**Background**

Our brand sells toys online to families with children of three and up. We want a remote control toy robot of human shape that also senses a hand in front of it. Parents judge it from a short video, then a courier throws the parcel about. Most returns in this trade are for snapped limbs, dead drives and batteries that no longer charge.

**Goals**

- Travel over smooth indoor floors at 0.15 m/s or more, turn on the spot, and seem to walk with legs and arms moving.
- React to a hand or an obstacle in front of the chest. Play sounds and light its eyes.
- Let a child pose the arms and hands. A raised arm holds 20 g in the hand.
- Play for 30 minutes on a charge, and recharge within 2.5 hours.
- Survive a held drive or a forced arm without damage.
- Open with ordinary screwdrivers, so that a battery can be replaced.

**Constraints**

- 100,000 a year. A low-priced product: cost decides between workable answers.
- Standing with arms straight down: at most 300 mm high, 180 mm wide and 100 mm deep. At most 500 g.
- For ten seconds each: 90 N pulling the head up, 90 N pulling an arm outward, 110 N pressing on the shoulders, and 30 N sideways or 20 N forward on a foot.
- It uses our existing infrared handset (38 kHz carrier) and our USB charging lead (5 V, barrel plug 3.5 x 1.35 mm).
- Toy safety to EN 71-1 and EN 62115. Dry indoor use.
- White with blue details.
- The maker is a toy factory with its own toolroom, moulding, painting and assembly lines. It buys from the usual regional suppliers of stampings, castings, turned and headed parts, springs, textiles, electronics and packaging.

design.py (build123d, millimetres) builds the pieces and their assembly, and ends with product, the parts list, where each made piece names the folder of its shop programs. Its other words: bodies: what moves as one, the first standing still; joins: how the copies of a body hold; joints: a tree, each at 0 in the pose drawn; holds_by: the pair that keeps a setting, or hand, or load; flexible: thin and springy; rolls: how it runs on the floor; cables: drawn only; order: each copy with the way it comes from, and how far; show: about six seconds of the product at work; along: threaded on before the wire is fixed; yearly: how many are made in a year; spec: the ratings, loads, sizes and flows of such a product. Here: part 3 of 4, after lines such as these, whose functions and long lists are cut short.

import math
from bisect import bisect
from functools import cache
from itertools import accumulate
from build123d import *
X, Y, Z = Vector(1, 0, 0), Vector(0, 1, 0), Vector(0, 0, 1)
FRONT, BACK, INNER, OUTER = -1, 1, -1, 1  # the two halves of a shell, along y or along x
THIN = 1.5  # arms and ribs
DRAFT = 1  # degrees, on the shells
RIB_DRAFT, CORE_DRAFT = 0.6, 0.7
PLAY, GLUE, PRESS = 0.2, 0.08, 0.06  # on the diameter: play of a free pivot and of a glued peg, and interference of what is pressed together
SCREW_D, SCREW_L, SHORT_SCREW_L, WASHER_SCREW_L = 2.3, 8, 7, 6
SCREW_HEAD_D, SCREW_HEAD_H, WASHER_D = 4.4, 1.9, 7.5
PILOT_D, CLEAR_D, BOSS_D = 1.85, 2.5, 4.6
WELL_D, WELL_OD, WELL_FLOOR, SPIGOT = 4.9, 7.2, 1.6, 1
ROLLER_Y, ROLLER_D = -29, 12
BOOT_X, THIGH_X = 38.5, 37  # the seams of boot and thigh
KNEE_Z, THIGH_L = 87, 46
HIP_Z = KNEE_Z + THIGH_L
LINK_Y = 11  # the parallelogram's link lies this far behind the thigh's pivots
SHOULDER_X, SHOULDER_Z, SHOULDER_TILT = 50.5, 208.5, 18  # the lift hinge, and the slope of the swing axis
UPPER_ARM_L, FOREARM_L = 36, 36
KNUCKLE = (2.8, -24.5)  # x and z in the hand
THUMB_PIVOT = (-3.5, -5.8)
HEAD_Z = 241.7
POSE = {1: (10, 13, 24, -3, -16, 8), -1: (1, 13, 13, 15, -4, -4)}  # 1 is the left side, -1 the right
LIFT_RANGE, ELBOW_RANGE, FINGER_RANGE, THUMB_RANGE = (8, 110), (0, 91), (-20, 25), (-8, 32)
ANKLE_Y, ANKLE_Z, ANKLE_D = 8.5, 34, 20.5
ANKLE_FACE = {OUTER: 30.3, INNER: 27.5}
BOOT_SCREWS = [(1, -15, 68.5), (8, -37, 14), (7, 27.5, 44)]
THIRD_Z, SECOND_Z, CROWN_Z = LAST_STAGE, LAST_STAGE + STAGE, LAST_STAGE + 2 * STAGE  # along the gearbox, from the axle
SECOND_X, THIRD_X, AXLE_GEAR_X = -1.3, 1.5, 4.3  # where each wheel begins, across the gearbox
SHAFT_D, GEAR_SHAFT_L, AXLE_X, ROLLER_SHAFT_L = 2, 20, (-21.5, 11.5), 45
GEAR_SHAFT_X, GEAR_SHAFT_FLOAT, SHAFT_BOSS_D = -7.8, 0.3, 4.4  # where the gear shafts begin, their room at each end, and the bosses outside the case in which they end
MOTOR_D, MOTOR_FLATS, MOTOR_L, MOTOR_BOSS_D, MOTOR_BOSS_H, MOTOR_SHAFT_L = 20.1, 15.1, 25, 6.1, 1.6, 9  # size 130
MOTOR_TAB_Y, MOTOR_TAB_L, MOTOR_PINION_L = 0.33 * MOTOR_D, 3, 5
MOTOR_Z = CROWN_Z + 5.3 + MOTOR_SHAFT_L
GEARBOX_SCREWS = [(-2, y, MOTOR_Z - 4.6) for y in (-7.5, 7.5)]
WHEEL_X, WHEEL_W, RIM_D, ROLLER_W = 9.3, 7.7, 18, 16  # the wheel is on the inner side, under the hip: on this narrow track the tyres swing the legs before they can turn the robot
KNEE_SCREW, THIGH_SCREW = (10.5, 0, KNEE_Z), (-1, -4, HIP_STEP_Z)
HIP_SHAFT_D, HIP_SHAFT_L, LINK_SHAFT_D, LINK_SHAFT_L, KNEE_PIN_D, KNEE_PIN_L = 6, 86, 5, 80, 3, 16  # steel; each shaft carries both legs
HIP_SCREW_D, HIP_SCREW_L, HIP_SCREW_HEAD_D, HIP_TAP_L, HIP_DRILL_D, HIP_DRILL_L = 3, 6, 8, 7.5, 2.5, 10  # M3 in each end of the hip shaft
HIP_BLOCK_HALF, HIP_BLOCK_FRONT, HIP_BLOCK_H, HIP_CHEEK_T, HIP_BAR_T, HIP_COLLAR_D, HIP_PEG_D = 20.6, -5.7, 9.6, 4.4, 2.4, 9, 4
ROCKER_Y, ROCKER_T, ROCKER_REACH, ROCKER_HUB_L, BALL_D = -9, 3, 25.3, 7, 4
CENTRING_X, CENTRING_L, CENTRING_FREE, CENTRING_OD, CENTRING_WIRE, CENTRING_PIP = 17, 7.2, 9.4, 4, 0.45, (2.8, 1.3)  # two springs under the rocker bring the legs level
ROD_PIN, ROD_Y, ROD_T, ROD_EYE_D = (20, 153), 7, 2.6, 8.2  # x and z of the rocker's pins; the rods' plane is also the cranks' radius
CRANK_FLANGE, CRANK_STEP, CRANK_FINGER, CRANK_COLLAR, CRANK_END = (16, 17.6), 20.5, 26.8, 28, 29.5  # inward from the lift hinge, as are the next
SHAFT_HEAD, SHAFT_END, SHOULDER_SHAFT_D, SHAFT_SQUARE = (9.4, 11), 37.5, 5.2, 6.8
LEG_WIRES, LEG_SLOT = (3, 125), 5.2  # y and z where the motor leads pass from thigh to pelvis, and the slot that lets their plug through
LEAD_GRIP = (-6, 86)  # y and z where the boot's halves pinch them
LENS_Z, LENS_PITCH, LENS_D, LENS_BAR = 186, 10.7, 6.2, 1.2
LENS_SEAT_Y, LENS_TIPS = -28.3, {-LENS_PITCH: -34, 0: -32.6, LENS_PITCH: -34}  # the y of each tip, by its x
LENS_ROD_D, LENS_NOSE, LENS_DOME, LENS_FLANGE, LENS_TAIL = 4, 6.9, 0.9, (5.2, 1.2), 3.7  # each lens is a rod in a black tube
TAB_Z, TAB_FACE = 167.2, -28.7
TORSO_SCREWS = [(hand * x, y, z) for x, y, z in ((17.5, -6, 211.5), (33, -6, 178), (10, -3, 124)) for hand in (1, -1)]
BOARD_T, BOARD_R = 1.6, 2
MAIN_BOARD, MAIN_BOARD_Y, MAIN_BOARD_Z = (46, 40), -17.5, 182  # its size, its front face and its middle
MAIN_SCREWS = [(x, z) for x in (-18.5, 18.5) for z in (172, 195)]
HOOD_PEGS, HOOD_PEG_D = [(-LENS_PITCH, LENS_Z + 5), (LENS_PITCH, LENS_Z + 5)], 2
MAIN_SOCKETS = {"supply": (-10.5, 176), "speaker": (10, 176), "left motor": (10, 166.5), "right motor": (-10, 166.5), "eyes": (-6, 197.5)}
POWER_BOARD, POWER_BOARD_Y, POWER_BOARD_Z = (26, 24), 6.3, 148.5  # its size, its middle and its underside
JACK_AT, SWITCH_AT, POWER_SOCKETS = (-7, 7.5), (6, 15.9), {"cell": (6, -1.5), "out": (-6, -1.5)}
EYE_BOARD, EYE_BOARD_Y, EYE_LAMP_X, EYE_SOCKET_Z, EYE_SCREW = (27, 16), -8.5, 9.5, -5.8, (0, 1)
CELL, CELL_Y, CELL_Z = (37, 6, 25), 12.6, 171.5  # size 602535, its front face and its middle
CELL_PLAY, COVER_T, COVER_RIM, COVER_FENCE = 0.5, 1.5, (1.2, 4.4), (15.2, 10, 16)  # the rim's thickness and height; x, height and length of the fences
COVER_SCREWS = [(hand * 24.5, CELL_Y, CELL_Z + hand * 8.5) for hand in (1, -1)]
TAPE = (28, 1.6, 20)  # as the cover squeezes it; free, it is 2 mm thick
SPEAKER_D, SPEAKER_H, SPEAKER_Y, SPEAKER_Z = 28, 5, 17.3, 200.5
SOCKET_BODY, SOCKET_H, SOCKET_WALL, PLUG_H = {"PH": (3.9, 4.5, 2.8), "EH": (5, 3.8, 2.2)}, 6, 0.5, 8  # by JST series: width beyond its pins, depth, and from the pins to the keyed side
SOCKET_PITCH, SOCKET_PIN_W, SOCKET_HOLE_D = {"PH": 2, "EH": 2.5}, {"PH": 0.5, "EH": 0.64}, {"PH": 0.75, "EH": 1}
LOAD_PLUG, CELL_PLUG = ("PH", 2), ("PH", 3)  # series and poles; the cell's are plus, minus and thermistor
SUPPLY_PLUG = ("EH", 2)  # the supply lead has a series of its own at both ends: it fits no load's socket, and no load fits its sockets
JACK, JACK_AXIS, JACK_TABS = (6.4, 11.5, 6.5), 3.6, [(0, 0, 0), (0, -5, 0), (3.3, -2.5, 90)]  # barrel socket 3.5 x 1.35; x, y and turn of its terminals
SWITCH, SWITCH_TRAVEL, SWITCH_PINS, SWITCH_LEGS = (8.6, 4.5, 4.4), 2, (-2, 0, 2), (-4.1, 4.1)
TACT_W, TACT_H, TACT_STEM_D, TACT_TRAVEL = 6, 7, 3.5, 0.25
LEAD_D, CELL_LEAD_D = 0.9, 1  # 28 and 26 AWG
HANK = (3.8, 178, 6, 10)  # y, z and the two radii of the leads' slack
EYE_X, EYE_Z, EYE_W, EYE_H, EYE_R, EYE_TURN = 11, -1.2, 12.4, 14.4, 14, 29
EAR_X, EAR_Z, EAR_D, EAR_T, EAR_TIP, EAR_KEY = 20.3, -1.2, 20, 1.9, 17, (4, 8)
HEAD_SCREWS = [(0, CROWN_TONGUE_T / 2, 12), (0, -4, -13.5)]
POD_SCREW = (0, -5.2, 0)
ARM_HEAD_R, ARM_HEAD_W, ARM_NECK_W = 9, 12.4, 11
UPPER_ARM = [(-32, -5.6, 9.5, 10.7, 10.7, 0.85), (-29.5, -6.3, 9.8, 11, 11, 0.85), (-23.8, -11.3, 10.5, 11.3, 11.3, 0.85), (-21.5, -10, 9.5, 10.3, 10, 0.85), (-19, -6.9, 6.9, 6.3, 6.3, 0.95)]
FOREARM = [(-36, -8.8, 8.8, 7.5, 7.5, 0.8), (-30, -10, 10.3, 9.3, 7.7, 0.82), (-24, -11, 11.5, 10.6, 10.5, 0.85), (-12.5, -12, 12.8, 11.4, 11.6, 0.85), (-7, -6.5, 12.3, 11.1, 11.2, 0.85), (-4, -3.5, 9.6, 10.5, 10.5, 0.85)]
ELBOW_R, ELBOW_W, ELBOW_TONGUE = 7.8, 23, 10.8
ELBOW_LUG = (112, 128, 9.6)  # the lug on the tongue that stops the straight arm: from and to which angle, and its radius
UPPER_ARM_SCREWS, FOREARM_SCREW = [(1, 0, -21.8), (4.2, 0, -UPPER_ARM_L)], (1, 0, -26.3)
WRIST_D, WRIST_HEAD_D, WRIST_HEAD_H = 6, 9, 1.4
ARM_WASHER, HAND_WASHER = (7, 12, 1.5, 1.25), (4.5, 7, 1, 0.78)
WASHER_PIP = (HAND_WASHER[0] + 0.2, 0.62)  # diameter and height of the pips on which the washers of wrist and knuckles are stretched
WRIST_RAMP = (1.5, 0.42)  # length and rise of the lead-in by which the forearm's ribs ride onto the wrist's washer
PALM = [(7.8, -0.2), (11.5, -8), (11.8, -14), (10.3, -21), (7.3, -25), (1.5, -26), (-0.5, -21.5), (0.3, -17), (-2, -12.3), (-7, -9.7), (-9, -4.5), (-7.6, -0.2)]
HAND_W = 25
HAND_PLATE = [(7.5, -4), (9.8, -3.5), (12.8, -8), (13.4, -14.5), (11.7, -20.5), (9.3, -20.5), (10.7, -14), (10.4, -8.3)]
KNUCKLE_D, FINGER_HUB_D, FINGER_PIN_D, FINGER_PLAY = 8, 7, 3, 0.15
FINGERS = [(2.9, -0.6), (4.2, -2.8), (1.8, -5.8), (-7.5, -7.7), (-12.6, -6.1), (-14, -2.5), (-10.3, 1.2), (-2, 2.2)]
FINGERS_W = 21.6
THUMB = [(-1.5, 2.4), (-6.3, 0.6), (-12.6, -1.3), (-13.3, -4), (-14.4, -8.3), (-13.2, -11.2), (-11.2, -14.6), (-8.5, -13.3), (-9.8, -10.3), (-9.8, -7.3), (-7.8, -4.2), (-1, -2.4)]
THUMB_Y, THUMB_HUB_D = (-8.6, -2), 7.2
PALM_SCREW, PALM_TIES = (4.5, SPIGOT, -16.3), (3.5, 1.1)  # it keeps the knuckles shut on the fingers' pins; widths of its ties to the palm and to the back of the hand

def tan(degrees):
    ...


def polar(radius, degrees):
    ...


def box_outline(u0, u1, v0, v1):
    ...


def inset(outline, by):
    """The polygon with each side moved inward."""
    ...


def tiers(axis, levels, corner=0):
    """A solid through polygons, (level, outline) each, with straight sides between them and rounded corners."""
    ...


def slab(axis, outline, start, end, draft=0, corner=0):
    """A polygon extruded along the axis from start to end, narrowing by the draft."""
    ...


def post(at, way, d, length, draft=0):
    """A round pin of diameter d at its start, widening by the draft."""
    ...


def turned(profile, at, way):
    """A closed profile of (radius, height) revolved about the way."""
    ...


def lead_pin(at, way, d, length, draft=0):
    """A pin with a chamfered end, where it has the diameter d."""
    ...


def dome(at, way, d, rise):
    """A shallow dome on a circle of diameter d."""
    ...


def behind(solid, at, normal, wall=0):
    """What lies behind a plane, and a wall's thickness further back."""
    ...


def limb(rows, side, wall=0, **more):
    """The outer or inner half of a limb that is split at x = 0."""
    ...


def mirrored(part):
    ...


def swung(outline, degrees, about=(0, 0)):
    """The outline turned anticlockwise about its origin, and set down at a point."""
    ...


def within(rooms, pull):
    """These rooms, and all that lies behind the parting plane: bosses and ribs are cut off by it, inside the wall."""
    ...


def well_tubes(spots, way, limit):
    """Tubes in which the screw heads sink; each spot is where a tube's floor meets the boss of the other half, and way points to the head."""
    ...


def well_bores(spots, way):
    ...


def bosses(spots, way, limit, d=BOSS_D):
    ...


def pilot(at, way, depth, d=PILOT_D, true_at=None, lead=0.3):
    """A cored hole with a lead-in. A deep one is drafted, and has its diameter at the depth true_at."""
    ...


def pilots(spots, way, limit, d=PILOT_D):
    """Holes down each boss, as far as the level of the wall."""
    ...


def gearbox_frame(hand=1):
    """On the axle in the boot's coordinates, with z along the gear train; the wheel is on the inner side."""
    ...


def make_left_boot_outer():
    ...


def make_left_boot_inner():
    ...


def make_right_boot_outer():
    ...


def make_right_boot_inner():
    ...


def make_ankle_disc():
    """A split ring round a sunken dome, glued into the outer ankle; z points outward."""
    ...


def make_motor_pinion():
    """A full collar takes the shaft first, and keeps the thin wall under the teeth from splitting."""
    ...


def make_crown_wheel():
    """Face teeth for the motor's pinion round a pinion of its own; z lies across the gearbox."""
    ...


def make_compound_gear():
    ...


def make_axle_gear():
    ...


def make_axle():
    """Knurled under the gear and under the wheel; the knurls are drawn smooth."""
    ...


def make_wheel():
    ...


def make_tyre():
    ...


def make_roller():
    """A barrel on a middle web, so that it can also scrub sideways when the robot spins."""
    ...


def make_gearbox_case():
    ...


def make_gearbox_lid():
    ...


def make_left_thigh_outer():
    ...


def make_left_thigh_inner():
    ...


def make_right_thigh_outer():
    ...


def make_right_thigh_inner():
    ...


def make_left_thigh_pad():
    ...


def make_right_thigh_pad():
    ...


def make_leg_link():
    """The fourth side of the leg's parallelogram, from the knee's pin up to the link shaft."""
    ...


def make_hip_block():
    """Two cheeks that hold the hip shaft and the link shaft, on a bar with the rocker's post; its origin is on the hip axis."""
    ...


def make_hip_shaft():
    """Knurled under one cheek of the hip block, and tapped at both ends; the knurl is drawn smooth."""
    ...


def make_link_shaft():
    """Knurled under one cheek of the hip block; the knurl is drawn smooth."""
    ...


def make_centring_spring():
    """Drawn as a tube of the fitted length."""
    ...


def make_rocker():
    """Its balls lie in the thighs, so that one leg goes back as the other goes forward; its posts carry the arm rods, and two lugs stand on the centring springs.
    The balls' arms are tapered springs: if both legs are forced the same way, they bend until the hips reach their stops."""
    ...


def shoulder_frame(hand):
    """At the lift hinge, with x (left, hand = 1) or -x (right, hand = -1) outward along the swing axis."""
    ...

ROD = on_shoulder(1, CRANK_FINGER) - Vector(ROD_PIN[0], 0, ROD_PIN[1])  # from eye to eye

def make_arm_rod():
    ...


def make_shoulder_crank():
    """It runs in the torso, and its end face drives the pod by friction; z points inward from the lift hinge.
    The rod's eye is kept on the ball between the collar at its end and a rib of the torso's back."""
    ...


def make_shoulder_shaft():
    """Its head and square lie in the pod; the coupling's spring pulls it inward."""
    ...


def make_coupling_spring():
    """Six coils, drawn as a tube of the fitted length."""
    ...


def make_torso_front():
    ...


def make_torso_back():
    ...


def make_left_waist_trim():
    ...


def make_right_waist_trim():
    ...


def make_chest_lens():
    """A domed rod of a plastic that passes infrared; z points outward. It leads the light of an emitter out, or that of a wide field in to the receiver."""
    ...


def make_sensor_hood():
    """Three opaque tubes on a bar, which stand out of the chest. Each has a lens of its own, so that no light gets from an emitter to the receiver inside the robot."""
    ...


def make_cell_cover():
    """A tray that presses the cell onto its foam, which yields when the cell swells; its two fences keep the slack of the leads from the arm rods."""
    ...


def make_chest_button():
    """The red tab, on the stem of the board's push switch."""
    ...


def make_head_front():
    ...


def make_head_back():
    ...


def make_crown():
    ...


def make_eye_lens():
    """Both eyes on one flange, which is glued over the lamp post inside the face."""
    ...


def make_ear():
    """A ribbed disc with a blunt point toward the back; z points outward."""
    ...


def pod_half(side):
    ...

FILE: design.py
@cache
def make_left_pod_front():
    return pod_half(FRONT)


@cache
def make_left_pod_back():
    return pod_half(BACK)


def make_right_pod_front():
    return mirrored(make_left_pod_front())


def make_right_pod_back():
    return mirrored(make_left_pod_back())

@cache
def upper_arm_bodies(side, wall=0):
    """Block, neck with its round head, and elbow cheek; the origin is the lift hinge."""
    past, half = -0.4 * bool(wall), ARM_HEAD_W / 2 - wall
    faces = slab("x", box_outline(-half, half, -24, ARM_HEAD_R + 2), past * side, 12 * side, RIB_DRAFT)
    r, w = ARM_HEAD_R - wall, ARM_NECK_W / 2 - wall
    head = (post((0, -8, 0), Y, 2 * r, 16) + slab("y", box_outline(-w, w, -23, 0), -8, 8)) & faces
    r, w = ELBOW_R - wall, ELBOW_W / 2 - wall
    cheek = turned([(0, past), (r + 0.12, past), (r, w - 1.6 + wall / 2), (r - 1.6 + wall / 2, w), (0, w)], (0, 0, -UPPER_ARM_L), X * side)
    return [limb(UPPER_ARM, side, wall, creased=True), head, cheek]


def elbow_sector(first, last, radius, centre=(0, 0)):
    return [swung([(r, 0)], a, centre)[0] for r, a in [(5, first), *((radius, first + (last - first) * k / 8) for k in range(9)), (5, last)]]


def upper_arm_openings(side):
    """The eye of the head, the gap for the forearm's tongue, and the way of its stop lug, which is open at the back: the shells stop the bent arm."""
    first, last, radius = ELBOW_LUG
    eye = WELL_OD + PLAY + 2 * ARM_HEAD_W * tan(RIB_DRAFT)
    return [post((0, -ARM_HEAD_W / 2 - 0.3, 0), Y, eye, ARM_HEAD_W + 0.6), post((-side, 0, -UPPER_ARM_L), X * side, 2 * ELBOW_R + 0.8, ELBOW_TONGUE / 2 + 1 + 0.1 * (side == INNER), -RIB_DRAFT),
            slab("x", elbow_sector(first - ELBOW_RANGE[1] - 5, last - ELBOW_RANGE[0], radius + 0.25, (0, -UPPER_ARM_L)), -side, side * 3),
            slab("x", box_outline(6, 12, 2 - UPPER_ARM_L, 5.4 - UPPER_ARM_L), -side, side * 3)]


def upper_arm_half(side):
    way = X * side
    limit = within(upper_arm_bodies(side, THIN / 2), way)
    with BuildPart() as arm:
        for body in upper_arm_bodies(side):
            add(body)
        for room in upper_arm_bodies(side, THIN) + upper_arm_openings(side):
            add(room, mode=Mode.SUBTRACT)
        seat = ELBOW_TONGUE / 2 + ARM_WASHER[3] * (side == INNER)  # a ring closes the cheek, and bears on the tongue or its washer
        add(turned([(4.9, seat), (6.6, seat), (6.7, ELBOW_W / 2 - THIN + 0.3), (4.8, ELBOW_W / 2 - THIN + 0.3)], (0, 0, -UPPER_ARM_L), way))
        if side == OUTER:
            add(bosses(UPPER_ARM_SCREWS, way, limit))
            add(pilots(UPPER_ARM_SCREWS, way, limit), mode=Mode.SUBTRACT)
            add(dome((ELBOW_W / 2, 0, -UPPER_ARM_L), way, 9, 0.8))
        else:
            add(well_tubes(UPPER_ARM_SCREWS, way, limit))
            add(well_bores(UPPER_ARM_SCREWS, way), mode=Mode.SUBTRACT)
    return arm.part


@cache
def make_left_upper_arm_outer():
    return upper_arm_half(OUTER)


@cache
def make_left_upper_arm_inner():
    return upper_arm_half(INNER)


def make_right_upper_arm_outer():
    return mirrored(make_left_upper_arm_outer())


def make_right_upper_arm_inner():
    return mirrored(make_left_upper_arm_inner())


@cache
def forearm_bodies(side, wall=0):
    """Sleeve and elbow tongue; the origin is the elbow."""
    way, past = X * side, 0.4 * bool(wall)
    sleeve = limb(FOREARM, side, wall, creased=True) - post(way * (ELBOW_TONGUE / 2 - 0.1 - wall), way, 2 * (ELBOW_R + 0.4 + wall), 10, DRAFT)
    return [sleeve, post(way * -past, way, 2 * (ELBOW_R - wall), ELBOW_TONGUE / 2 - wall + past, -RIB_DRAFT)]


def forearm_openings(side):
    return [post((0, 0, -FOREARM_L - 0.3), Z, WRIST_D + PLAY, THIN + 0.8)]


def forearm_half(side):
    way = X * side
    limit = within(forearm_bodies(side, THIN / 2), way)
    with BuildPart() as arm:
        add(forearm_bodies(side))
        add(slab("x", elbow_sector(*ELBOW_LUG)[:2] + elbow_sector(*ELBOW_LUG)[-2:], 0, side * 2.7))
        for room in forearm_bodies(side, THIN) + forearm_openings(side):
            add(room, mode=Mode.SUBTRACT)
        add(post((0, 0, 0), way, WELL_OD + PLAY + (side == INNER) * 2 * ELBOW_TONGUE * tan(RIB_DRAFT), ELBOW_TONGUE), mode=Mode.SUBTRACT)
        seat = THIN + WRIST_HEAD_H + HAND_WASHER[3] - FOREARM_L  # of the wrist's washer
        ramp, rise = WRIST_RAMP
        add(tiers("x", [(x * side, box_outline(-4 - grow, 4 + grow, low, seat + 1.25 + grow)) for x, low, grow in ((0, seat + rise, 0), (ramp, seat, 0.02), (12, seat - 0.11, 0.13))]) & limit)
        if side == OUTER:
            add(bosses([FOREARM_SCREW], way, limit))
            add(pilots([FOREARM_SCREW], way, limit), mode=Mode.SUBTRACT)
        else:
            add(well_tubes([FOREARM_SCREW], way, limit))
            add(well_bores([FOREARM_SCREW], way), mode=Mode.SUBTRACT)
    return arm.part


@cache
def make_left_forearm_outer():
    return forearm_half(OUTER)


@cache
def make_left_forearm_inner():
    return forearm_half(INNER)


def make_right_forearm_outer():
    return mirrored(make_left_forearm_outer())


def make_right_forearm_inner():
    return mirrored(make_left_forearm_inner())


@cache
def hand_body(side, wall=0):
    """The origin is the wrist; the palm looks along -x."""
    half = HAND_W / 2 - wall
    levels = [(-0.4 * bool(wall), 0), (half - 2.2, 0.3), (half, 1.5 - wall / 2)]
    body = tiers("y", [(y * side, inset(PALM, wall + by)) for y, by in levels], 0 if wall else 1.5)
    return behind(body, (0, 10.2 * side, 0), (0, side, 0.3), wall)


def hand_openings(side):
    """The ways of fingers and thumb; their ends are the stops."""
    deep = FINGERS_W / 2 + FINGER_PLAY
    ways = [post((KNUCKLE[0], -side, KNUCKLE[1]), Y * side, FINGER_HUB_D + 0.8, deep + 1, -DRAFT)]
    ways += [slab("y", swung(inset(FINGERS, -0.06), angle, KNUCKLE), -side, side * deep, CORE_DRAFT) for angle in FINGER_RANGE]
    if side == FRONT:
        window = swung([THUMB[0], THUMB[1], THUMB[2]], -THUMB_RANGE[1], THUMB_PIVOT) + swung([THUMB[-3], THUMB[-2], THUMB[-1]], -THUMB_RANGE[0], THUMB_PIVOT)
        ways += [slab("y", window, THUMB_Y[0] - 0.15, 1, -CORE_DRAFT), post((THUMB_PIVOT[0], 1, THUMB_PIVOT[1]), -Y, THUMB_HUB_D + 0.7, 1.15 - THUMB_Y[0], -DRAFT)]
    return ways


THUMB_SCREW = (THUMB_PIVOT[0], THUMB_Y[1] + HAND_WASHER[3] + SPIGOT, THUMB_PIVOT[1])
HAND_SCREWS = [THUMB_SCREW, PALM_SCREW]


def hand_half(side):
    way, (x, z) = Y * side, KNUCKLE
    limit = within([hand_body(side, THIN / 2)], way)
    inner, r, top, pip = FINGERS_W / 2 + FINGER_PLAY, KNUCKLE_D / 2, THIN + WRIST_HEAD_H, WASHER_PIP[0] / 2
    peg = turned([(0, -1), (WRIST_D / 2, -1), (WRIST_D / 2, THIN + 0.06), (WRIST_HEAD_D / 2, THIN + 0.1), (WRIST_HEAD_D / 2, top), (pip, top), (pip, top + WASHER_PIP[1] - 0.2), (pip - 0.2, top + WASHER_PIP[1]), (0, top + WASHER_PIP[1])], (0, 0, 0), Z)
    with BuildPart() as hand:
        add([hand_body(side), behind(peg, (0, 0, 0), -way)])
        add(tiers("y", [(0, HAND_PLATE), (7.5 * side, inset(HAND_PLATE, 0.1)), (8.5 * side, inset(HAND_PLATE, 0.7))]))
        for room in [hand_body(side, THIN)] + hand_openings(side):
            add(room, mode=Mode.SUBTRACT)
        add(turned([(0, inner), (r, inner), (r, 13), (r - 0.7, 13.6), (2.6, 13.6), (2.4, 13.2), (0, 13.2)], (x, 0, z), way))
        add(dome((x, 13.2 * side, z), way, 4.6, 0.9))
        add(pilot((x, inner * side, z), way, 1.9, FINGER_PIN_D + PLAY), mode=Mode.SUBTRACT)
        for span, width in zip([(-HAND_W, PALM_SCREW[0]), (PALM_SCREW[0], HAND_W)], PALM_TIES):
            tie = box_outline(*span, PALM_SCREW[2] - width / 2, PALM_SCREW[2] + width / 2)
            add(slab("y", tie, PLAY * side, HAND_W / 2 * side, -RIB_DRAFT) & limit)
        if side == FRONT:  # the upper screw's boss is the thumb's pivot
            add(bosses(HAND_SCREWS, way, limit) + bosses([(THUMB_PIVOT[0], THUMB_Y[0], THUMB_PIVOT[1])], way, limit, THUMB_HUB_D - 0.6))
            add(pilots(HAND_SCREWS, way, limit), mode=Mode.SUBTRACT)
        else:
            add(well_tubes(HAND_SCREWS, way, limit))
            add(slab("y", box_outline(-HAND_W, THUMB_PIVOT[0] + 2.9, THUMB_PIVOT[1], 0), 0, 13, -DRAFT) & limit)  # joins the upper well fully to the heel of the hand
            add(well_bores(HAND_SCREWS, way), mode=Mode.SUBTRACT)
    return hand.part


@cache
def make_left_hand_front():
    return hand_half(FRONT)


@cache
def make_left_hand_back():
    return hand_half(BACK)


def make_right_hand_front():
    return mirrored(make_left_hand_front())


def make_right_hand_back():
    return mirrored(make_left_hand_back())


def finger_pocket():
    """The fingers are hollow on the side of the palm."""
    floor, half = [(2.8, 40), (1.3, -4), (-7.3, -5.8), (-10.8, -4.7), (-12.2, 40)], FINGERS_W / 2 - 2.1
    return slab("y", floor, -12, 12) & slab("z", box_outline(-20, 20, -half, half), -8, 41, -DRAFT)


def make_fingers():
    """Four curled fingers in one block, the middle two standing proud; the origin is the knuckle."""
    half = FINGERS_W / 2
    seat, pip, high = half + FINGER_PLAY - HAND_WASHER[3], WASHER_PIP[0] / 2, WASHER_PIP[1]
    outer = FINGERS[:2] + inset(FINGERS, 0.6)[2:-1] + FINGERS[-1:]
    with BuildPart() as fingers:
        for side in (FRONT, BACK):
            add(tiers("y", [(0, inset(FINGERS, 0.22)), (0.5 * side, FINGERS), ((half / 2 - 0.6) * side, inset(FINGERS, 0.06)), (half / 2 * side, inset(FINGERS, 0.7))], 1))
            add(tiers("y", [(side, outer), ((half - 1) * side, inset(outer, 0.12)), (half * side, inset(outer, 0.8))], 1))
            add(post((0, 0, 0), Y * side, FINGER_HUB_D, seat, -DRAFT))
            add(post(Y * side * seat, Y * side, HAND_WASHER[1] + 0.3, 1, DRAFT), mode=Mode.SUBTRACT)
            add([turned([(0, 0), (pip, 0), (pip, high - 0.2), (pip - 0.2, high), (0, high)], Y * side * seat, Y * side), lead_pin(Y * side * seat, Y * side, FINGER_PIN_D, half + 1.9 - seat)])
        add(finger_pocket(), mode=Mode.SUBTRACT)
    return fingers.part


def make_thumb():
    """The origin is its pivot, in the middle of its width."""
    half = (THUMB_Y[1] - THUMB_Y[0]) / 2
    with BuildPart() as thumb:
        for side in (FRONT, BACK):
            add(tiers("y", [(0, THUMB), ((half - 1) * side, inset(THUMB, 0.05)), ((half - 0.2) * side, inset(THUMB, 0.6))], 0.6))
            add(post((0, 0, 0), Y * side, THUMB_HUB_D, half, -DRAFT))
        waist = BOSS_D + PLAY / 2 + 2 * tan(CORE_DRAFT) * (THUMB_SCREW[1] - sum(THUMB_Y) / 2)  # round the drafted boss
        add([pilot((0, half * side, 0), Y * -side, half, waist, half) for side in (FRONT, BACK)], mode=Mode.SUBTRACT)
    return thumb.part


# ---------------------------------------------------------------- circuit boards, bare

def on_main(x, z):
    return x, z - MAIN_BOARD_Z


def on_power(x, y):
    return x, y - POWER_BOARD_Y


def plug_of(name):
    """Series and poles of the socket of this name."""
    return {"cell": CELL_PLUG, "out": SUPPLY_PLUG, "supply": SUPPLY_PLUG}.get(name, LOAD_PLUG)


def socket_pins(series, poles):
    return [SOCKET_PITCH[series] * (k - (poles - 1) / 2) for k in range(poles)]


def socket_holes(places):
    return [(u + pin, v, SOCKET_HOLE_D[plug_of(name)[0]]) for name, (u, v) in places.items() for pin in socket_pins(*plug_of(name))]


def bare_board(size, holes, slots=()):
    with BuildPart() as board:
        with BuildSketch():
            RectangleRounded(*size, BOARD_R)
            for u, v, d in holes:
                with Locations((u, v)):
                    Circle(d / 2, mode=Mode.SUBTRACT)
            for u, v, turn in slots:
                with Locations((u, v)):
                    SlotOverall(2, 0.8, turn, mode=Mode.SUBTRACT)
        extrude(amount=BOARD_T)
    return board.part


def make_main_board():
    """Controller, motor bridges, speech chip and infrared sensor."""
    fixing = [(*on_main(*at), CLEAR_D) for at in MAIN_SCREWS] + [(*on_main(*at), HOOD_PEG_D) for at in HOOD_PEGS]
    return bare_board(MAIN_BOARD, fixing + socket_holes({name: on_main(*at) for name, at in MAIN_SOCKETS.items()}))


def make_power_board():
    """Charger with its lamp, charging socket and main switch."""
    (u, v), (x, y) = on_power(*SWITCH_AT), on_power(*JACK_AT)
    switch = [(u + pin, v, 0.9) for pin in SWITCH_PINS] + [(u + leg, v, 1.5) for leg in SWITCH_LEGS]
    sockets = socket_holes({name: on_power(*at) for name, at in POWER_SOCKETS.items()})
    return bare_board(POWER_BOARD, switch + sockets, [(x - a, y - b, turn) for a, b, turn in JACK_TABS])


def make_eye_board():
    """Two red lamps; its middle is level with the eyes."""
    return bare_board(EYE_BOARD, [(*EYE_SCREW, CLEAR_D)] + socket_holes({"lamps": (0, EYE_SOCKET_Z - EYE_Z)}))


# ---------------------------------------------------------------- bought parts

UP, DOWN = (Align.CENTER, Align.CENTER, Align.MIN), (Align.CENTER, Align.CENTER, Align.MAX)


def make_screw(length=SCREW_L, washer=0):
    r, head, rise = SCREW_D / 2, SCREW_HEAD_D / 2, SCREW_HEAD_H
    brim = [(washer / 2, 0), (washer / 2, 0.6), (head, 0.6)] if washer else [(head, 0)]
    with BuildPart() as screw:
        with BuildSketch(Plane.XZ):
            Polygon((0, -length), (0.25, -length), (r, 1.84 - length), (r, 0), *brim, (head, 1.1), (1.45, rise), (0, rise), align=None)
        revolve(axis=Axis.Z)
        with Locations((0, 0, rise)):
            Box(2.4, 0.5, 2, mode=Mode.SUBTRACT)
            Box(0.5, 2.4, 2, mode=Mode.SUBTRACT)
    return screw.part


def make_hip_screw():
    r, brim = HIP_SCREW_D / 2, HIP_SCREW_HEAD_D / 2
    with BuildPart() as screw:
        with BuildSketch(Plane.XZ):
            Polygon((0, -HIP_SCREW_L), (r - 0.3, -HIP_SCREW_L), (r, 0.3 - HIP_SCREW_L), (r, 0), (brim, 0), (brim, 0.7), (2.7, 0.7), (2.7, 1.5), (1.8, 2.3), (0, 2.3), align=None)
        revolve(axis=Axis.Z)
        with Locations((0, 0, 2.3)):
            Box(3, 0.7, 2.8, mode=Mode.SUBTRACT)
            Box(0.7, 3, 2.8, mode=Mode.SUBTRACT)
    return screw.part


def make_pin(d, length):
    with BuildPart() as pin:
        Cylinder(d / 2, length, align=UP)
        chamfer(pin.edges().filter_by(GeomType.CIRCLE), d / 10)
    return pin.part


def make_friction_washer(bore, outside, free, fitted):
    """Drawn at its free thickness, about its middle."""
    with BuildPart() as washer:
        Cylinder(outside / 2, free)
        Hole(bore / 2)
    return washer.part


def make_motor():
    """The shaft points along z from the can's front."""
    with BuildPart() as motor:
        for less, length in ((0, MOTOR_L - 5), (1, MOTOR_L)):  # can and end cap
            with BuildSketch():
                Circle((MOTOR_D - less) / 2)
                Rectangle(MOTOR_D, MOTOR_FLATS - less, mode=Mode.INTERSECT)
            extrude(amount=-length)
        fillet(motor.faces().sort_by(Axis.Z)[-1].edges(), 0.9)
        Cylinder(MOTOR_BOSS_D / 2, MOTOR_BOSS_H, align=UP)
        Cylinder(SHAFT_D / 2 + 0.02, 2 * MOTOR_BOSS_H + 2, mode=Mode.SUBTRACT)
        with Locations((0, 0, -MOTOR_L)):
            Cylinder(MOTOR_BOSS_D / 2, MOTOR_TAB_L / 2, align=DOWN)
            with GridLocations(2 * MOTOR_TAB_Y, 0, 2, 1):
                Box(0.4, 2, MOTOR_TAB_L, align=DOWN)
    return motor.part


def make_motor_shaft():
    with BuildPart() as shaft:
        with Locations((0, 0, MOTOR_SHAFT_L)):
            Cylinder(SHAFT_D / 2, MOTOR_SHAFT_L + MOTOR_BOSS_H + 0.9, align=DOWN)
        chamfer(shaft.edges().group_by(Axis.Z)[-1], 0.2)
    return shaft.part


def make_speaker():
    """Gasket, basket, magnet and solder tags; the sound goes along z."""
    r = SPEAKER_D / 2
    with BuildPart() as speaker:
        with BuildSketch(Plane.XZ):
            Polygon((0, -SPEAKER_H), (6.75, -SPEAKER_H), (6.75, -3.1), (r - 2.6, -3.1), (r - 2.3, -1.1), (r, -1.1), (r, 0), (r - 2, 0), (r - 2, -0.6), (r - 2.8, -0.6), (r - 3, -2.6), (0, -2.6), align=None)
        revolve(axis=Axis.Z)
        with PolarLocations(8.9, 6):
            Hole(1.1)
        with Locations((0, 8.9, -3.1)):
            Box(5.1, 3.6, 0.8, align=DOWN)
    return speaker.part


def make_speaker_cone():
    r = SPEAKER_D / 2 - 2.02
    line = [(r, -0.6), (r - 0.8, -0.6), (r - 1.8, -0.4), (r - 2.8, -0.6), (4.9, -2), (2.5, -1.1), (0, -0.8)]
    with BuildPart() as cone:
        with BuildSketch(Plane.XZ):
            Polygon(*((x, z + 0.25) for x, z in line[::-1]), *line, align=None)
        revolve(axis=Axis.Z)
    return cone.part


def make_cell():
    """The protection board lies under tape at the +x end."""
    long, thick, wide = CELL
    with BuildPart() as cell:
        with Locations((-2, 0, 0)):
            Box(long - 4, thick, wide)
        fillet(cell.edges().filter_by(Axis.X), 0.3 * thick)
        with Locations((long / 2 - 2, 0, 0)):
            Box(4, 0.8 * thick, wide - 1.5)
    return cell.part


def make_foam_tape():
    with BuildPart() as tape:
        Box(*TAPE)
    return tape.part


def socket_size(series, poles):
    beyond, deep, keyed = SOCKET_BODY[series]
    return beyond + SOCKET_PITCH[series] * (poles - 1), deep, keyed


def plug_nose(series, poles, tight=0):
    wide, deep, keyed = socket_size(series, poles)
    half, front = wide / 2 - SOCKET_WALL + tight, SOCKET_WALL - keyed
    return [slab("z", box_outline(-half, half, front, deep - keyed - SOCKET_WALL), 1, SOCKET_H), slab("z", box_outline(-0.5, 0.5, -keyed, front), 2, SOCKET_H)]


def make_socket(series, poles):
    wide, deep, keyed = socket_size(series, poles)
    with BuildPart() as socket:
        with Locations((0, deep / 2 - keyed, 0)):
            Box(wide, deep, SOCKET_H, align=UP)
        add(plug_nose(series, poles), mode=Mode.SUBTRACT)
        with Locations([(pin, 0, 0) for pin in socket_pins(series, poles)]):
            Box(SOCKET_PIN_W[series], SOCKET_PIN_W[series], 3.4, align=DOWN)
    return socket.part


def make_plug(series, poles):
    """Keyed by its rib."""
    wide, deep, keyed = socket_size(series, poles)
    with BuildPart() as plug:
        add(plug_nose(series, poles, 0.02))
        with Locations((0, deep / 2 - keyed, SOCKET_H)):
            Box(wide - 0.1, deep, PLUG_H - SOCKET_H, align=UP)
    return plug.part


def make_jack():
    """The plug enters from -y."""
    wide, long, high = JACK
    front = 0.7 - long
    with BuildPart() as jack:
        add([slab("y", box_outline(-wide / 2, wide / 2, 0, high), front, front + 2.5), slab("y", box_outline(-wide / 2, wide / 2, 0, JACK_AXIS), front, front + long), post((0, front, JACK_AXIS), Y, 5.2, long)])
        add(post((0, front, JACK_AXIS), Y, 3.9, 8.5), mode=Mode.SUBTRACT)
        add(post((0, front + 1, JACK_AXIS), Y, 1.3, 8))
        with Locations([Location((x, y, -1), turn) for x, y, turn in JACK_TABS]):
            Box(1.6, 0.3, 4)
    return jack.part


def make_slide_switch():
    """The lever points along -y."""
    with BuildPart() as switch:
        Box(*SWITCH, align=UP)
        with Locations((0, -SWITCH[1] / 2, SWITCH[2] / 2)):
            Box(2 + SWITCH_TRAVEL, 2, 1.7, mode=Mode.SUBTRACT)
        with Locations([(pin, 0, 0) for pin in SWITCH_PINS]):
            Box(0.6, 0.4, 3.2, align=DOWN)
        with Locations([(leg, 0, 0) for leg in SWITCH_LEGS]):
            Box(0.3, 1.1, 3, align=DOWN)
    return switch.part


def make_switch_lever():
    with BuildPart() as lever:
        with Locations((-SWITCH_TRAVEL / 2, 0.95 - SWITCH[1] / 2, SWITCH[2] / 2)):
            Box(2, 4.95, 1.5, align=(Align.CENTER, Align.MAX, Align.CENTER))
    return lever.part


def make_push_switch():
    with BuildPart() as switch:
        Box(TACT_W, TACT_W, TACT_H / 2, align=UP)
        with Locations((0, 0, TACT_H / 2 - 0.8 - TACT_TRAVEL)):
            Cylinder(TACT_STEM_D / 2 + 0.1, 2, align=UP, mode=Mode.SUBTRACT)
        with GridLocations(0, 4.5, 1, 2):
            Box(9, 0.7, 0.3, align=UP)
    return switch.part


def make_switch_stem():
    with BuildPart() as stem:
        with Locations((0, 0, TACT_H)):
            Cylinder(TACT_STEM_D / 2, TACT_H / 2 + 0.8, align=DOWN)
        chamfer(stem.faces().sort_by(Axis.Z)[-1].edges(), 0.15)
    return stem.part


# ---------------------------------------------------------------- where the pieces stand

SIDES = {1: "left", -1: "right"}
ACROSS = Rot(0, 90, 0)  # lays a piece's z along x
HEAD, HIP = Pos(0, 0, HEAD_Z), Pos(0, 0, HIP_Z)
MAIN = Pos(0, MAIN_BOARD_Y + BOARD_T, MAIN_BOARD_Z) * Rot(90, 0, 0)
POWER = Pos(0, POWER_BOARD_Y, POWER_BOARD_Z)
EYES = HEAD * Pos(0, EYE_BOARD_Y + BOARD_T, EYE_Z) * Rot(90, 0, 0)
SPEAKER = Pos(0, SPEAKER_Y, SPEAKER_Z) * Rot(-90, 0, 0)
PUSH_SWITCH = MAIN * Pos(*on_main(0, TAB_Z), BOARD_T)
SLIDE_SWITCH, CHARGING_JACK = (POWER * Pos(*on_power(*at), BOARD_T) * Rot(0, 0, 180) for at in (SWITCH_AT, JACK_AT))
SOCKETS = {**{name: MAIN * Pos(*on_main(*at)) * Rot(0, 180, 0) for name, at in MAIN_SOCKETS.items()},
           **{name: POWER * Pos(*on_power(*at), BOARD_T) for name, at in POWER_SOCKETS.items()}, "lamps": EYES * Pos(0, EYE_SOCKET_Z - EYE_Z) * Rot(0, 180, 0)}
LOAD_SOCKETS, SUPPLY_SOCKETS = ([name for name in SOCKETS if plug_of(name) == kind] for kind in (LOAD_PLUG, SUPPLY_PLUG))


def facing(at, way):
    return Location(Plane(Vector(at), z_dir=way))


def gearbox(hand):
    return Pos(hand * BOOT_X, 0, 0) * gearbox_frame(hand)


def motor_frame(hand):
    return gearbox(hand) * Pos(0, 0, MOTOR_Z) * Rot(180, 0, 90)


def crank_frame(hand):
    """At the lift hinge, with z inward along the swing axis."""
    return shoulder_frame(hand) * Rot(0, -90 * hand, 0)


def shaft_frame(hand):
    return crank_frame(hand) * Rot(0, 0, hand * POSE[hand][0])


def rod_frame(hand):
    return Pos(hand * ROD_PIN[0], ROD_Y, ROD_PIN[1]) * Rot(0, hand * math.degrees(math.atan2(ROD.X, ROD.Z)), 0)


def arm_frames(hand):
    """Pod, upper arm, forearm, hand, fingers and thumb."""
    swing, lift, elbow, wrist, fingers, thumb = POSE[hand]
    pod = shoulder_frame(hand) * Rot(-swing, 0, 0)
    upper = pod * Rot(0, hand * (SHOULDER_TILT - lift), 0)
    fore = upper * Pos(0, 0, -UPPER_ARM_L) * Rot(-elbow, 0, 0)
    palm = fore * Pos(0, 0, -FOREARM_L) * Rot(0, 0, hand * wrist)
    turn = Rot(0, 0, 0 if hand > 0 else 180)
    return (pod, upper, fore, palm, palm * Pos(hand * KNUCKLE[0], 0, KNUCKLE[1]) * turn * Rot(0, -fingers, 0),
            palm * Pos(hand * THUMB_PIVOT[0], sum(THUMB_Y) / 2, THUMB_PIVOT[1]) * turn * Rot(0, thumb, 0))


def friction_washers(hand):
    """The places of an arm's large washers, at lift and elbow, and of its small ones, at wrist, thumb and both knuckles."""
    pod, upper, _, palm, fingers, _ = arm_frames(hand)
    large, small = ARM_WASHER[3] / 2, HAND_WASHER[3] / 2
    return ([pod * facing((0, ARM_HEAD_W / 2 + large, 0), Y), upper * facing((-hand * (ELBOW_TONGUE / 2 + large), 0, -UPPER_ARM_L), X)],
            [palm * Pos(0, 0, THIN + WRIST_HEAD_H + small), palm * facing((hand * THUMB_PIVOT[0], THUMB_Y[1] + small, THUMB_PIVOT[1]), Y),
             *(fingers * facing((0, hand * side * (FINGERS_W / 2 + FINGER_PLAY - small), 0), Y) for side in (FRONT, BACK))])


def screwed(frame, spots, way, hand=1, sink=WELL_FLOOR):
    """The places of the screws at these spots of a left piece, or of its mirror image; way points to their heads."""
    flip = lambda p: Vector(hand * p.X, p.Y, p.Z)
    return [frame * facing(flip(Vector(at) + way * sink), flip(way)) for at in spots]


SCREWS = {"torso": screwed(Location(), TORSO_SCREWS, Y), "head": screwed(HEAD, HEAD_SCREWS, Y)}
SHORT_SCREWS = {"main board": screwed(Location(), [(x, MAIN_BOARD_Y, z) for x, z in MAIN_SCREWS], Y, sink=BOARD_T), "eye board": screwed(EYES, [(*EYE_SCREW, 0)], -Z, sink=0),
                "cell cover": screwed(Location(), COVER_SCREWS, -Y, sink=COVER_T)}
WASHER_SCREWS = {}
for hand, side in SIDES.items():
    pod, upper, fore, palm, *_ = arm_frames(hand)
    boot, thigh = Pos(hand * BOOT_X, 0, 0), Pos(hand * THIGH_X, 0, 0)
    SCREWS |= {f"{side} gearbox": screwed(gearbox(hand), GEARBOX_SCREWS, -X), f"{side} boot": screwed(boot, BOOT_SCREWS, -X, hand),
               f"{side} knee": screwed(thigh, [KNEE_SCREW], -X, hand), f"{side} thigh": screwed(thigh, [THIGH_SCREW], -X, hand), f"{side} pod": screwed(pod, [POD_SCREW], Y, hand)}
    SHORT_SCREWS |= {f"{side} upper arm": screwed(upper, UPPER_ARM_SCREWS, -X, hand), f"{side} forearm": screwed(fore, [FOREARM_SCREW], -X, hand), f"{side} hand": screwed(palm, HAND_SCREWS, Y, hand)}
    WASHER_SCREWS |= {f"{side} rod": [facing((hand * ROD_PIN[0], ROD_Y + ROD_T / 2 + 0.2, ROD_PIN[1]), Y)],
                      f"{side} coupling": [shaft_frame(hand) * Pos(0, 0, SHAFT_END)]}

if __name__ == "__main__":
    left, right = arm_frames(1), arm_frames(-1)
    screw, short_screw, washer_screw = make_screw(), make_screw(SHORT_SCREW_L), make_screw(WASHER_SCREW_L, WASHER_D)
    gear_shaft, roller_shaft, knee_pin = make_pin(SHAFT_D, GEAR_SHAFT_L), make_pin(SHAFT_D, ROLLER_SHAFT_L), make_pin(KNEE_PIN_D, KNEE_PIN_L)
    case, lid, motor, motor_shaft, pinion = make_gearbox_case(), make_gearbox_lid(), make_motor(), make_motor_shaft(), make_motor_pinion()
    crown_wheel, compound_gear, axle_gear, axle = make_crown_wheel(), make_compound_gear(), make_axle_gear(), make_axle()
    wheel, tyre, roller, ankle_disc, link = make_wheel(), make_tyre(), make_roller(), make_ankle_disc(), make_leg_link()
    rod, crank, shaft, spring = make_arm_rod(), make_shoulder_crank(), make_shoulder_shaft(), make_coupling_spring()
    ear, fingers, thumb, socket, plug = make_ear(), make_fingers(), make_thumb(), make_socket(*LOAD_PLUG), make_plug(*LOAD_PLUG)
    supply_socket, supply_plug = make_socket(*SUPPLY_PLUG), make_plug(*SUPPLY_PLUG)
    chest_lens, centring_spring, hip_screw = make_chest_lens(), make_centring_spring(), make_hip_screw()
    arm_washer, hand_washer = make_friction_washer(*ARM_WASHER), make_friction_washer(*HAND_WASHER)
    assembly = Compound(children=[
        Location() * make_torso_front(),  # Torso front-1
        Location() * make_torso_back(),  # Torso back-1
        Location() * make_left_waist_trim(),  # Left waist trim-1
        Location() * make_right_waist_trim(),  # Right waist trim-1
        *[facing((x, tip + LENS_NOSE, LENS_Z), -Y) * chest_lens for x, tip in LENS_TIPS.items()],  # Chest lens
        Location() * make_sensor_hood(),  # Sensor hood-1
        Location() * make_chest_button(),  # Chest button-1
        HEAD * make_head_front(),  # Head front-1
        HEAD * make_head_back(),  # Head back-1
        HEAD * make_crown(),  # Crown-1
        HEAD * make_eye_lens(),  # Eye lens-1
        *[HEAD * Pos(hand * EAR_X, 0, EAR_Z) * Rot(0, 90 * hand, 0) * ear for hand in SIDES],  # Ear
        left[0] * make_left_pod_front(),  # Left pod front-1
        left[0] * make_left_pod_back(),  # Left pod back-1
        left[1] * make_left_upper_arm_outer(),  # Left upper arm outer-1

        left[1] * make_left_upper_arm_inner(),  # Left upper arm inner-1
        left[2] * make_left_forearm_outer(),  # Left forearm outer-1
        left[2] * make_left_forearm_inner(),  # Left forearm inner-1
        left[3] * make_left_hand_front(),  # Left hand front-1
        left[3] * make_left_hand_back(),  # Left hand back-1
        right[0] * make_right_pod_front(),  # Right pod front-1
        right[0] * make_right_pod_back(),  # Right pod back-1
        right[1] * make_right_upper_arm_outer(),  # Right upper arm outer-1
        right[1] * make_right_upper_arm_inner(),  # Right upper arm inner-1
        right[2] * make_right_forearm_outer(),  # Right forearm outer-1
        right[2] * make_right_forearm_inner(),  # Right forearm inner-1
        right[3] * make_right_hand_front(),  # Right hand front-1
        right[3] * make_right_hand_back(),  # Right hand back-1
        *[arm[4] * fingers for arm in (left, right)],  # Fingers
        *[arm[5] * thumb for arm in (left, right)],  # Thumb
        *[place * arm_washer for hand in SIDES for place in friction_washers(hand)[0]],  # Arm washer
        *[place * hand_washer for hand in SIDES for place in friction_washers(hand)[1]],  # Hand washer
        *[shaft_frame(hand) * shaft for hand in SIDES],  # Shoulder shaft
        *[crank_frame(hand) * crank for hand in SIDES],  # Shoulder crank
        *[crank_frame(hand) * Pos(0, 0, CRANK_END) * spring for hand in SIDES],  # Coupling spring
        *[rod_frame(hand) * rod for hand in SIDES],  # Arm rod
        HIP * make_hip_block(),  # Hip block-1
        HIP * ACROSS * make_hip_shaft(),  # Hip shaft-1
        HIP * Pos(0, LINK_Y) * ACROSS * make_link_shaft(),  # Link shaft-1
        *[HIP * facing((hand * HIP_SHAFT_L / 2, 0, 0), X * hand) * hip_screw for hand in SIDES],  # Hip screw
        HIP * make_rocker(),  # Rocker-1
        *[HIP * Pos(hand * CENTRING_X, ROCKER_Y, HIP_BLOCK_H / 2) * centring_spring for hand in SIDES],  # Centring spring
        Pos(THIGH_X, 0, 0) * make_left_thigh_outer(),  # Left thigh outer-1
        Pos(THIGH_X, 0, 0) * make_left_thigh_inner(),  # Left thigh inner-1
        Pos(THIGH_X, 0, 0) * make_left_thigh_pad(),  # Left thigh pad-1
        Pos(-THIGH_X, 0, 0) * make_right_thigh_outer(),  # Right thigh outer-1
        Pos(-THIGH_X, 0, 0) * make_right_thigh_inner(),  # Right thigh inner-1
        Pos(-THIGH_X, 0, 0) * make_right_thigh_pad(),  # Right thigh pad-1
        *[Pos(hand * THIGH_X, LINK_Y, KNEE_Z) * link for hand in SIDES],  # Leg link
        *[Pos(hand * THIGH_X - KNEE_PIN_L / 2, LINK_Y, KNEE_Z) * ACROSS * knee_pin for hand in SIDES],  # Knee pin
        Pos(BOOT_X, 0, 0) * make_left_boot_outer(),  # Left boot outer-1
        Pos(BOOT_X, 0, 0) * make_left_boot_inner(),  # Left boot inner-1
        Pos(-BOOT_X, 0, 0) * make_right_boot_outer(),  # Right boot outer-1
        Pos(-BOOT_X, 0, 0) * make_right_boot_inner(),  # Right boot inner-1
        *[Pos(hand * (BOOT_X + ANKLE_FACE[OUTER]), ANKLE_Y, ANKLE_Z) * Rot(0, 90 * hand, 0) * ankle_disc for hand in SIDES],  # Ankle disc
        *[Pos(hand * BOOT_X, ROLLER_Y, ROLLER_D / 2) * ACROSS * roller for hand in SIDES],  # Roller
        *[Pos(hand * BOOT_X - ROLLER_SHAFT_L / 2, ROLLER_Y, ROLLER_D / 2) * ACROSS * roller_shaft for hand in SIDES],  # Roller shaft
        *[gearbox(hand) * case for hand in SIDES],  # Gearbox case
        *[gearbox(hand) * lid for hand in SIDES],  # Gearbox lid
        *[motor_frame(hand) * motor for hand in SIDES],  # Motor
        *[motor_frame(hand) * motor_shaft for hand in SIDES],  # Motor shaft
        *[motor_frame(hand) * Pos(0, 0, MOTOR_SHAFT_L - MOTOR_PINION_L) * pinion for hand in SIDES],  # Motor pinion
        *[gearbox(hand) * Pos(0, 0, CROWN_Z) * ACROSS * crown_wheel for hand in SIDES],  # Crown wheel
        *[gearbox(hand) * Pos(x, 0, z) * ACROSS * compound_gear for x, z in ((SECOND_X, SECOND_Z), (THIRD_X, THIRD_Z)) for hand in SIDES],  # Compound gear
        *[gearbox(hand) * Pos(GEAR_SHAFT_X, 0, z) * ACROSS * gear_shaft for z in (CROWN_Z, SECOND_Z, THIRD_Z) for hand in SIDES],  # Gear shaft
        *[gearbox(hand) * Pos(AXLE_GEAR_X, 0, 0) * ACROSS * axle_gear for hand in SIDES],  # Axle gear
        *[gearbox(hand) * ACROSS * axle for hand in SIDES],  # Axle
        *[gearbox(hand) * Pos(-WHEEL_X, 0, 0) * Rot(0, -90, 0) * wheel for hand in SIDES],  # Wheel
        *[gearbox(hand) * Pos(-WHEEL_X, 0, 0) * Rot(0, -90, 0) * tyre for hand in SIDES],  # Tyre
        MAIN * make_main_board(),  # Main board-1
        POWER * make_power_board(),  # Power board-1
        EYES * make_eye_board(),  # Eye board-1
        *[SOCKETS[name] * socket for name in LOAD_SOCKETS],  # Socket
        *[SOCKETS[name] * plug for name in LOAD_SOCKETS],  # Plug
        *[SOCKETS[name] * supply_socket for name in SUPPLY_SOCKETS],  # Supply socket
        *[SOCKETS[name] * supply_plug for name in SUPPLY_SOCKETS],  # Supply plug
        SOCKETS["cell"] * make_socket(*CELL_PLUG),  # Cell socket-1
        SOCKETS["cell"] * make_plug(*CELL_PLUG),  # Cell plug-1
        PUSH_SWITCH * make_push_switch(),  # Push switch-1
        PUSH_SWITCH * make_switch_stem(),  # Switch stem-1
        SLIDE_SWITCH * make_slide_switch(),  # Slide switch-1
        SLIDE_SWITCH * make_switch_lever(),  # Switch lever-1
        CHARGING_JACK * make_jack(),  # Charging socket-1
        SPEAKER * make_speaker(),  # Speaker-1
        SPEAKER * make_speaker_cone(),  # Speaker cone-1
        Pos(0, CELL_Y + CELL[1] / 2, CELL_Z) * make_cell(),  # Cell-1
        Pos(0, CELL_Y + CELL[1] + TAPE[1] / 2, CELL_Z) * make_foam_tape(),  # Foam tape-1
        Location() * make_cell_cover(),  # Cell cover-1
        *[place * screw for places in SCREWS.values() for place in places],  # Screw
        *[place * short_screw for places in SHORT_SCREWS.values() for place in places],  # Short screw
        *[place * washer_screw for places in WASHER_SCREWS.values() for place in places],  # Washer screw
    ])


# ---------------------------------------------------------------- the product

WHITE, BLUE, BLACK = "white plastic", "#2446b8 plastic", "black plastic"
ACETAL = "acetal (POM)"
MOTOR = "small brushed DC motor 130, 3.7 V, 13000 rpm, knurled shaft"
MOTOR_RPM, MOTOR_RATED, MOTOR_STALL, GEAR_EFFICIENCY = 9200, 0.0007, 0.0037, 0.65  # rpm and N m under load, and N m stalled on the bare cell
VOLTS, MOTOR_IDLE_A, MOTOR_STALL_A, SENSE_OHMS = 3.7, 0.15, 1.9, 0.33
MOTOR_LIMIT_A = 0.2 / SENSE_OHMS  # the controller shortens a motor's pulses at 0.2 V on its shunt
MOST_MA = round(2000 * MOTOR_LIMIT_A + 400, -2)  # both motors at their limit, with sound and lamps
MOTOR_PEAK = MOTOR_STALL * (MOTOR_LIMIT_A - MOTOR_IDLE_A) / (MOTOR_STALL_A - MOTOR_IDLE_A)


def made(names, finish, material="ABS"):
    return {name: {"folder": name.lower().replace(" ", "_"), "material": material, "finish": finish} for name in names}


def handed(*names):
    return [f"{side.title()} {name}" for side in SIDES.values() for name in names]


def bought(name, material, finish, grams):
    return {"bought": name, "material": material, "finish": finish, "grams": grams}


def screws(use):
    """The copies of the screws that have this use."""
    for piece, table in (("Screw", SCREWS), ("Short screw", SHORT_SCREWS), ("Washer screw", WASHER_SCREWS)):
        if use in table:
            return [f"{piece}-{n}" for n, name in enumerate((name for name, places in table.items() for _ in places), 1) if name == use]


def numbered(piece, *names):
    """The sockets or plugs of these names."""
    kinds = {piece: LOAD_SOCKETS, f"Supply {piece.lower()}": SUPPLY_SOCKETS, f"Cell {piece.lower()}": ["cell"]}
    return [f"{kind}-{members.index(name) + 1}" for name in names for kind, members in kinds.items() if name in members]


def spot(frame, *local):
    return list((frame * Pos(*local)).position)


def heading(frame, way):
    return list((frame * Pos(way)).position - frame.position)


def put(copies, way=None, travel=30):
    return {"put": [copies] if isinstance(copies, str) else copies, **({"from": list(way), "travel": travel} if way else {})}


def group(name, *steps):
    return {"group": name, "steps": list(steps)}


def hinge(name, on, moves, at, axis, span=None, **more):
    return {"name": name, "type": "hinge", "on": on, "moves": moves, "at": list(at), "axis": list(axis), **({"range": list(span)} if span else {}), **more}


def leads(d, *route, colours=("red", "black")):
    """Leads side by side. Each station: body, their middle, and the way from there to the first."""
    cables = []
    for k, colour in enumerate(colours):
        points = [Vector(at) + Vector(half) * (1 - 2 * k / (len(colours) - 1)) for _, at, half in route]
        steps = [b - a for a, b in zip(points, points[1:])]
        ways = [(a / a.dot(a) + b / b.dot(b)).normalized() for a, b in zip(steps[:1] + steps, steps + steps[-1:])]
        cables.append({"d": d, "finish": f"{colour} plastic", "through": [[station[0], list(at), list(way)] for station, at, way in zip(route, points, ways)]})
    return cables


def plugged(name):
    """The two stations by which leads come into a plug; red goes to pin 1."""
    return [("torso", spot(SOCKETS[name], 0, 0, PLUG_H + rise), heading(SOCKETS[name], X * socket_pins(*plug_of(name))[0])) for rise in (1, 0)]


def hank(across, angles, half):
    """The stations of a lead's slack, coiled in front of the cell cover: from and to which x, and which angle about x."""
    (x0, x1), (first, last), (y, z, deep, high) = across, angles, HANK
    count = round(abs(last - first) / 45)
    turns = [(x0 + (x1 - x0) * k / count, *polar(1, first + (last - first) * k / count)) for k in range(count + 1)]
    return [("torso", (x, y + deep * c, z + high * s), half) for x, c, s in turns]


def motor_leads(hand):
    """Through the knee's tongue, up the thigh in a slack bow, through the pelvis and between the hip's shafts."""
    boot, thigh, (y, z) = f"{SIDES[hand]} boot", f"{SIDES[hand]} thigh", LEG_WIRES
    route = [(boot, (38.5, -3.5, 80), (0, 3.6, 0.4)), (boot, (38.5, -5.8, 83.8), (0, 0.7, 0)), (boot, (BOOT_X, *LEAD_GRIP), (0, 0.48, 0)), (boot, (38.2, -5.9, 92), (-0.4, 0.4, 0)), (thigh, (36, -13, 103), (-0.6, 0, 0)),
             (thigh, (35.5, -12.5, 117), (-0.6, 0, 0)), (thigh, (32.5, -3, 123.5), (-0.4, 0.45, -0.3)), (thigh, (27.5, y - 0.5, z), (0, 0.6, 0)), ("torso", (20.5, y - 0.5, z), (0, 0.6, 0)),
             ("torso", (15.5, 4.5, 127), (0, 0.6, 0)), ("torso", (13.8, LINK_Y / 2, HIP_Z), (0, 0.6, 0)), ("torso", (14, 3.5, 141), (0, 0.6, 0)), ("torso", (14, 1, 150), (0, 0.6, 0)),
             ("torso", (13, -0.5, 161), (0.5 * hand, 0.4, 0))]
    tabs = (boot, spot(gearbox(hand), 0, 0, MOTOR_Z + MOTOR_L + MOTOR_TAB_L), heading(gearbox(hand), Y * hand * MOTOR_TAB_Y))
    return leads(LEAD_D, tabs, *((body, (hand * a, b, c), (hand * u, v, w)) for body, (a, b, c), (u, v, w) in route), *plugged(f"{SIDES[hand]} motor"))
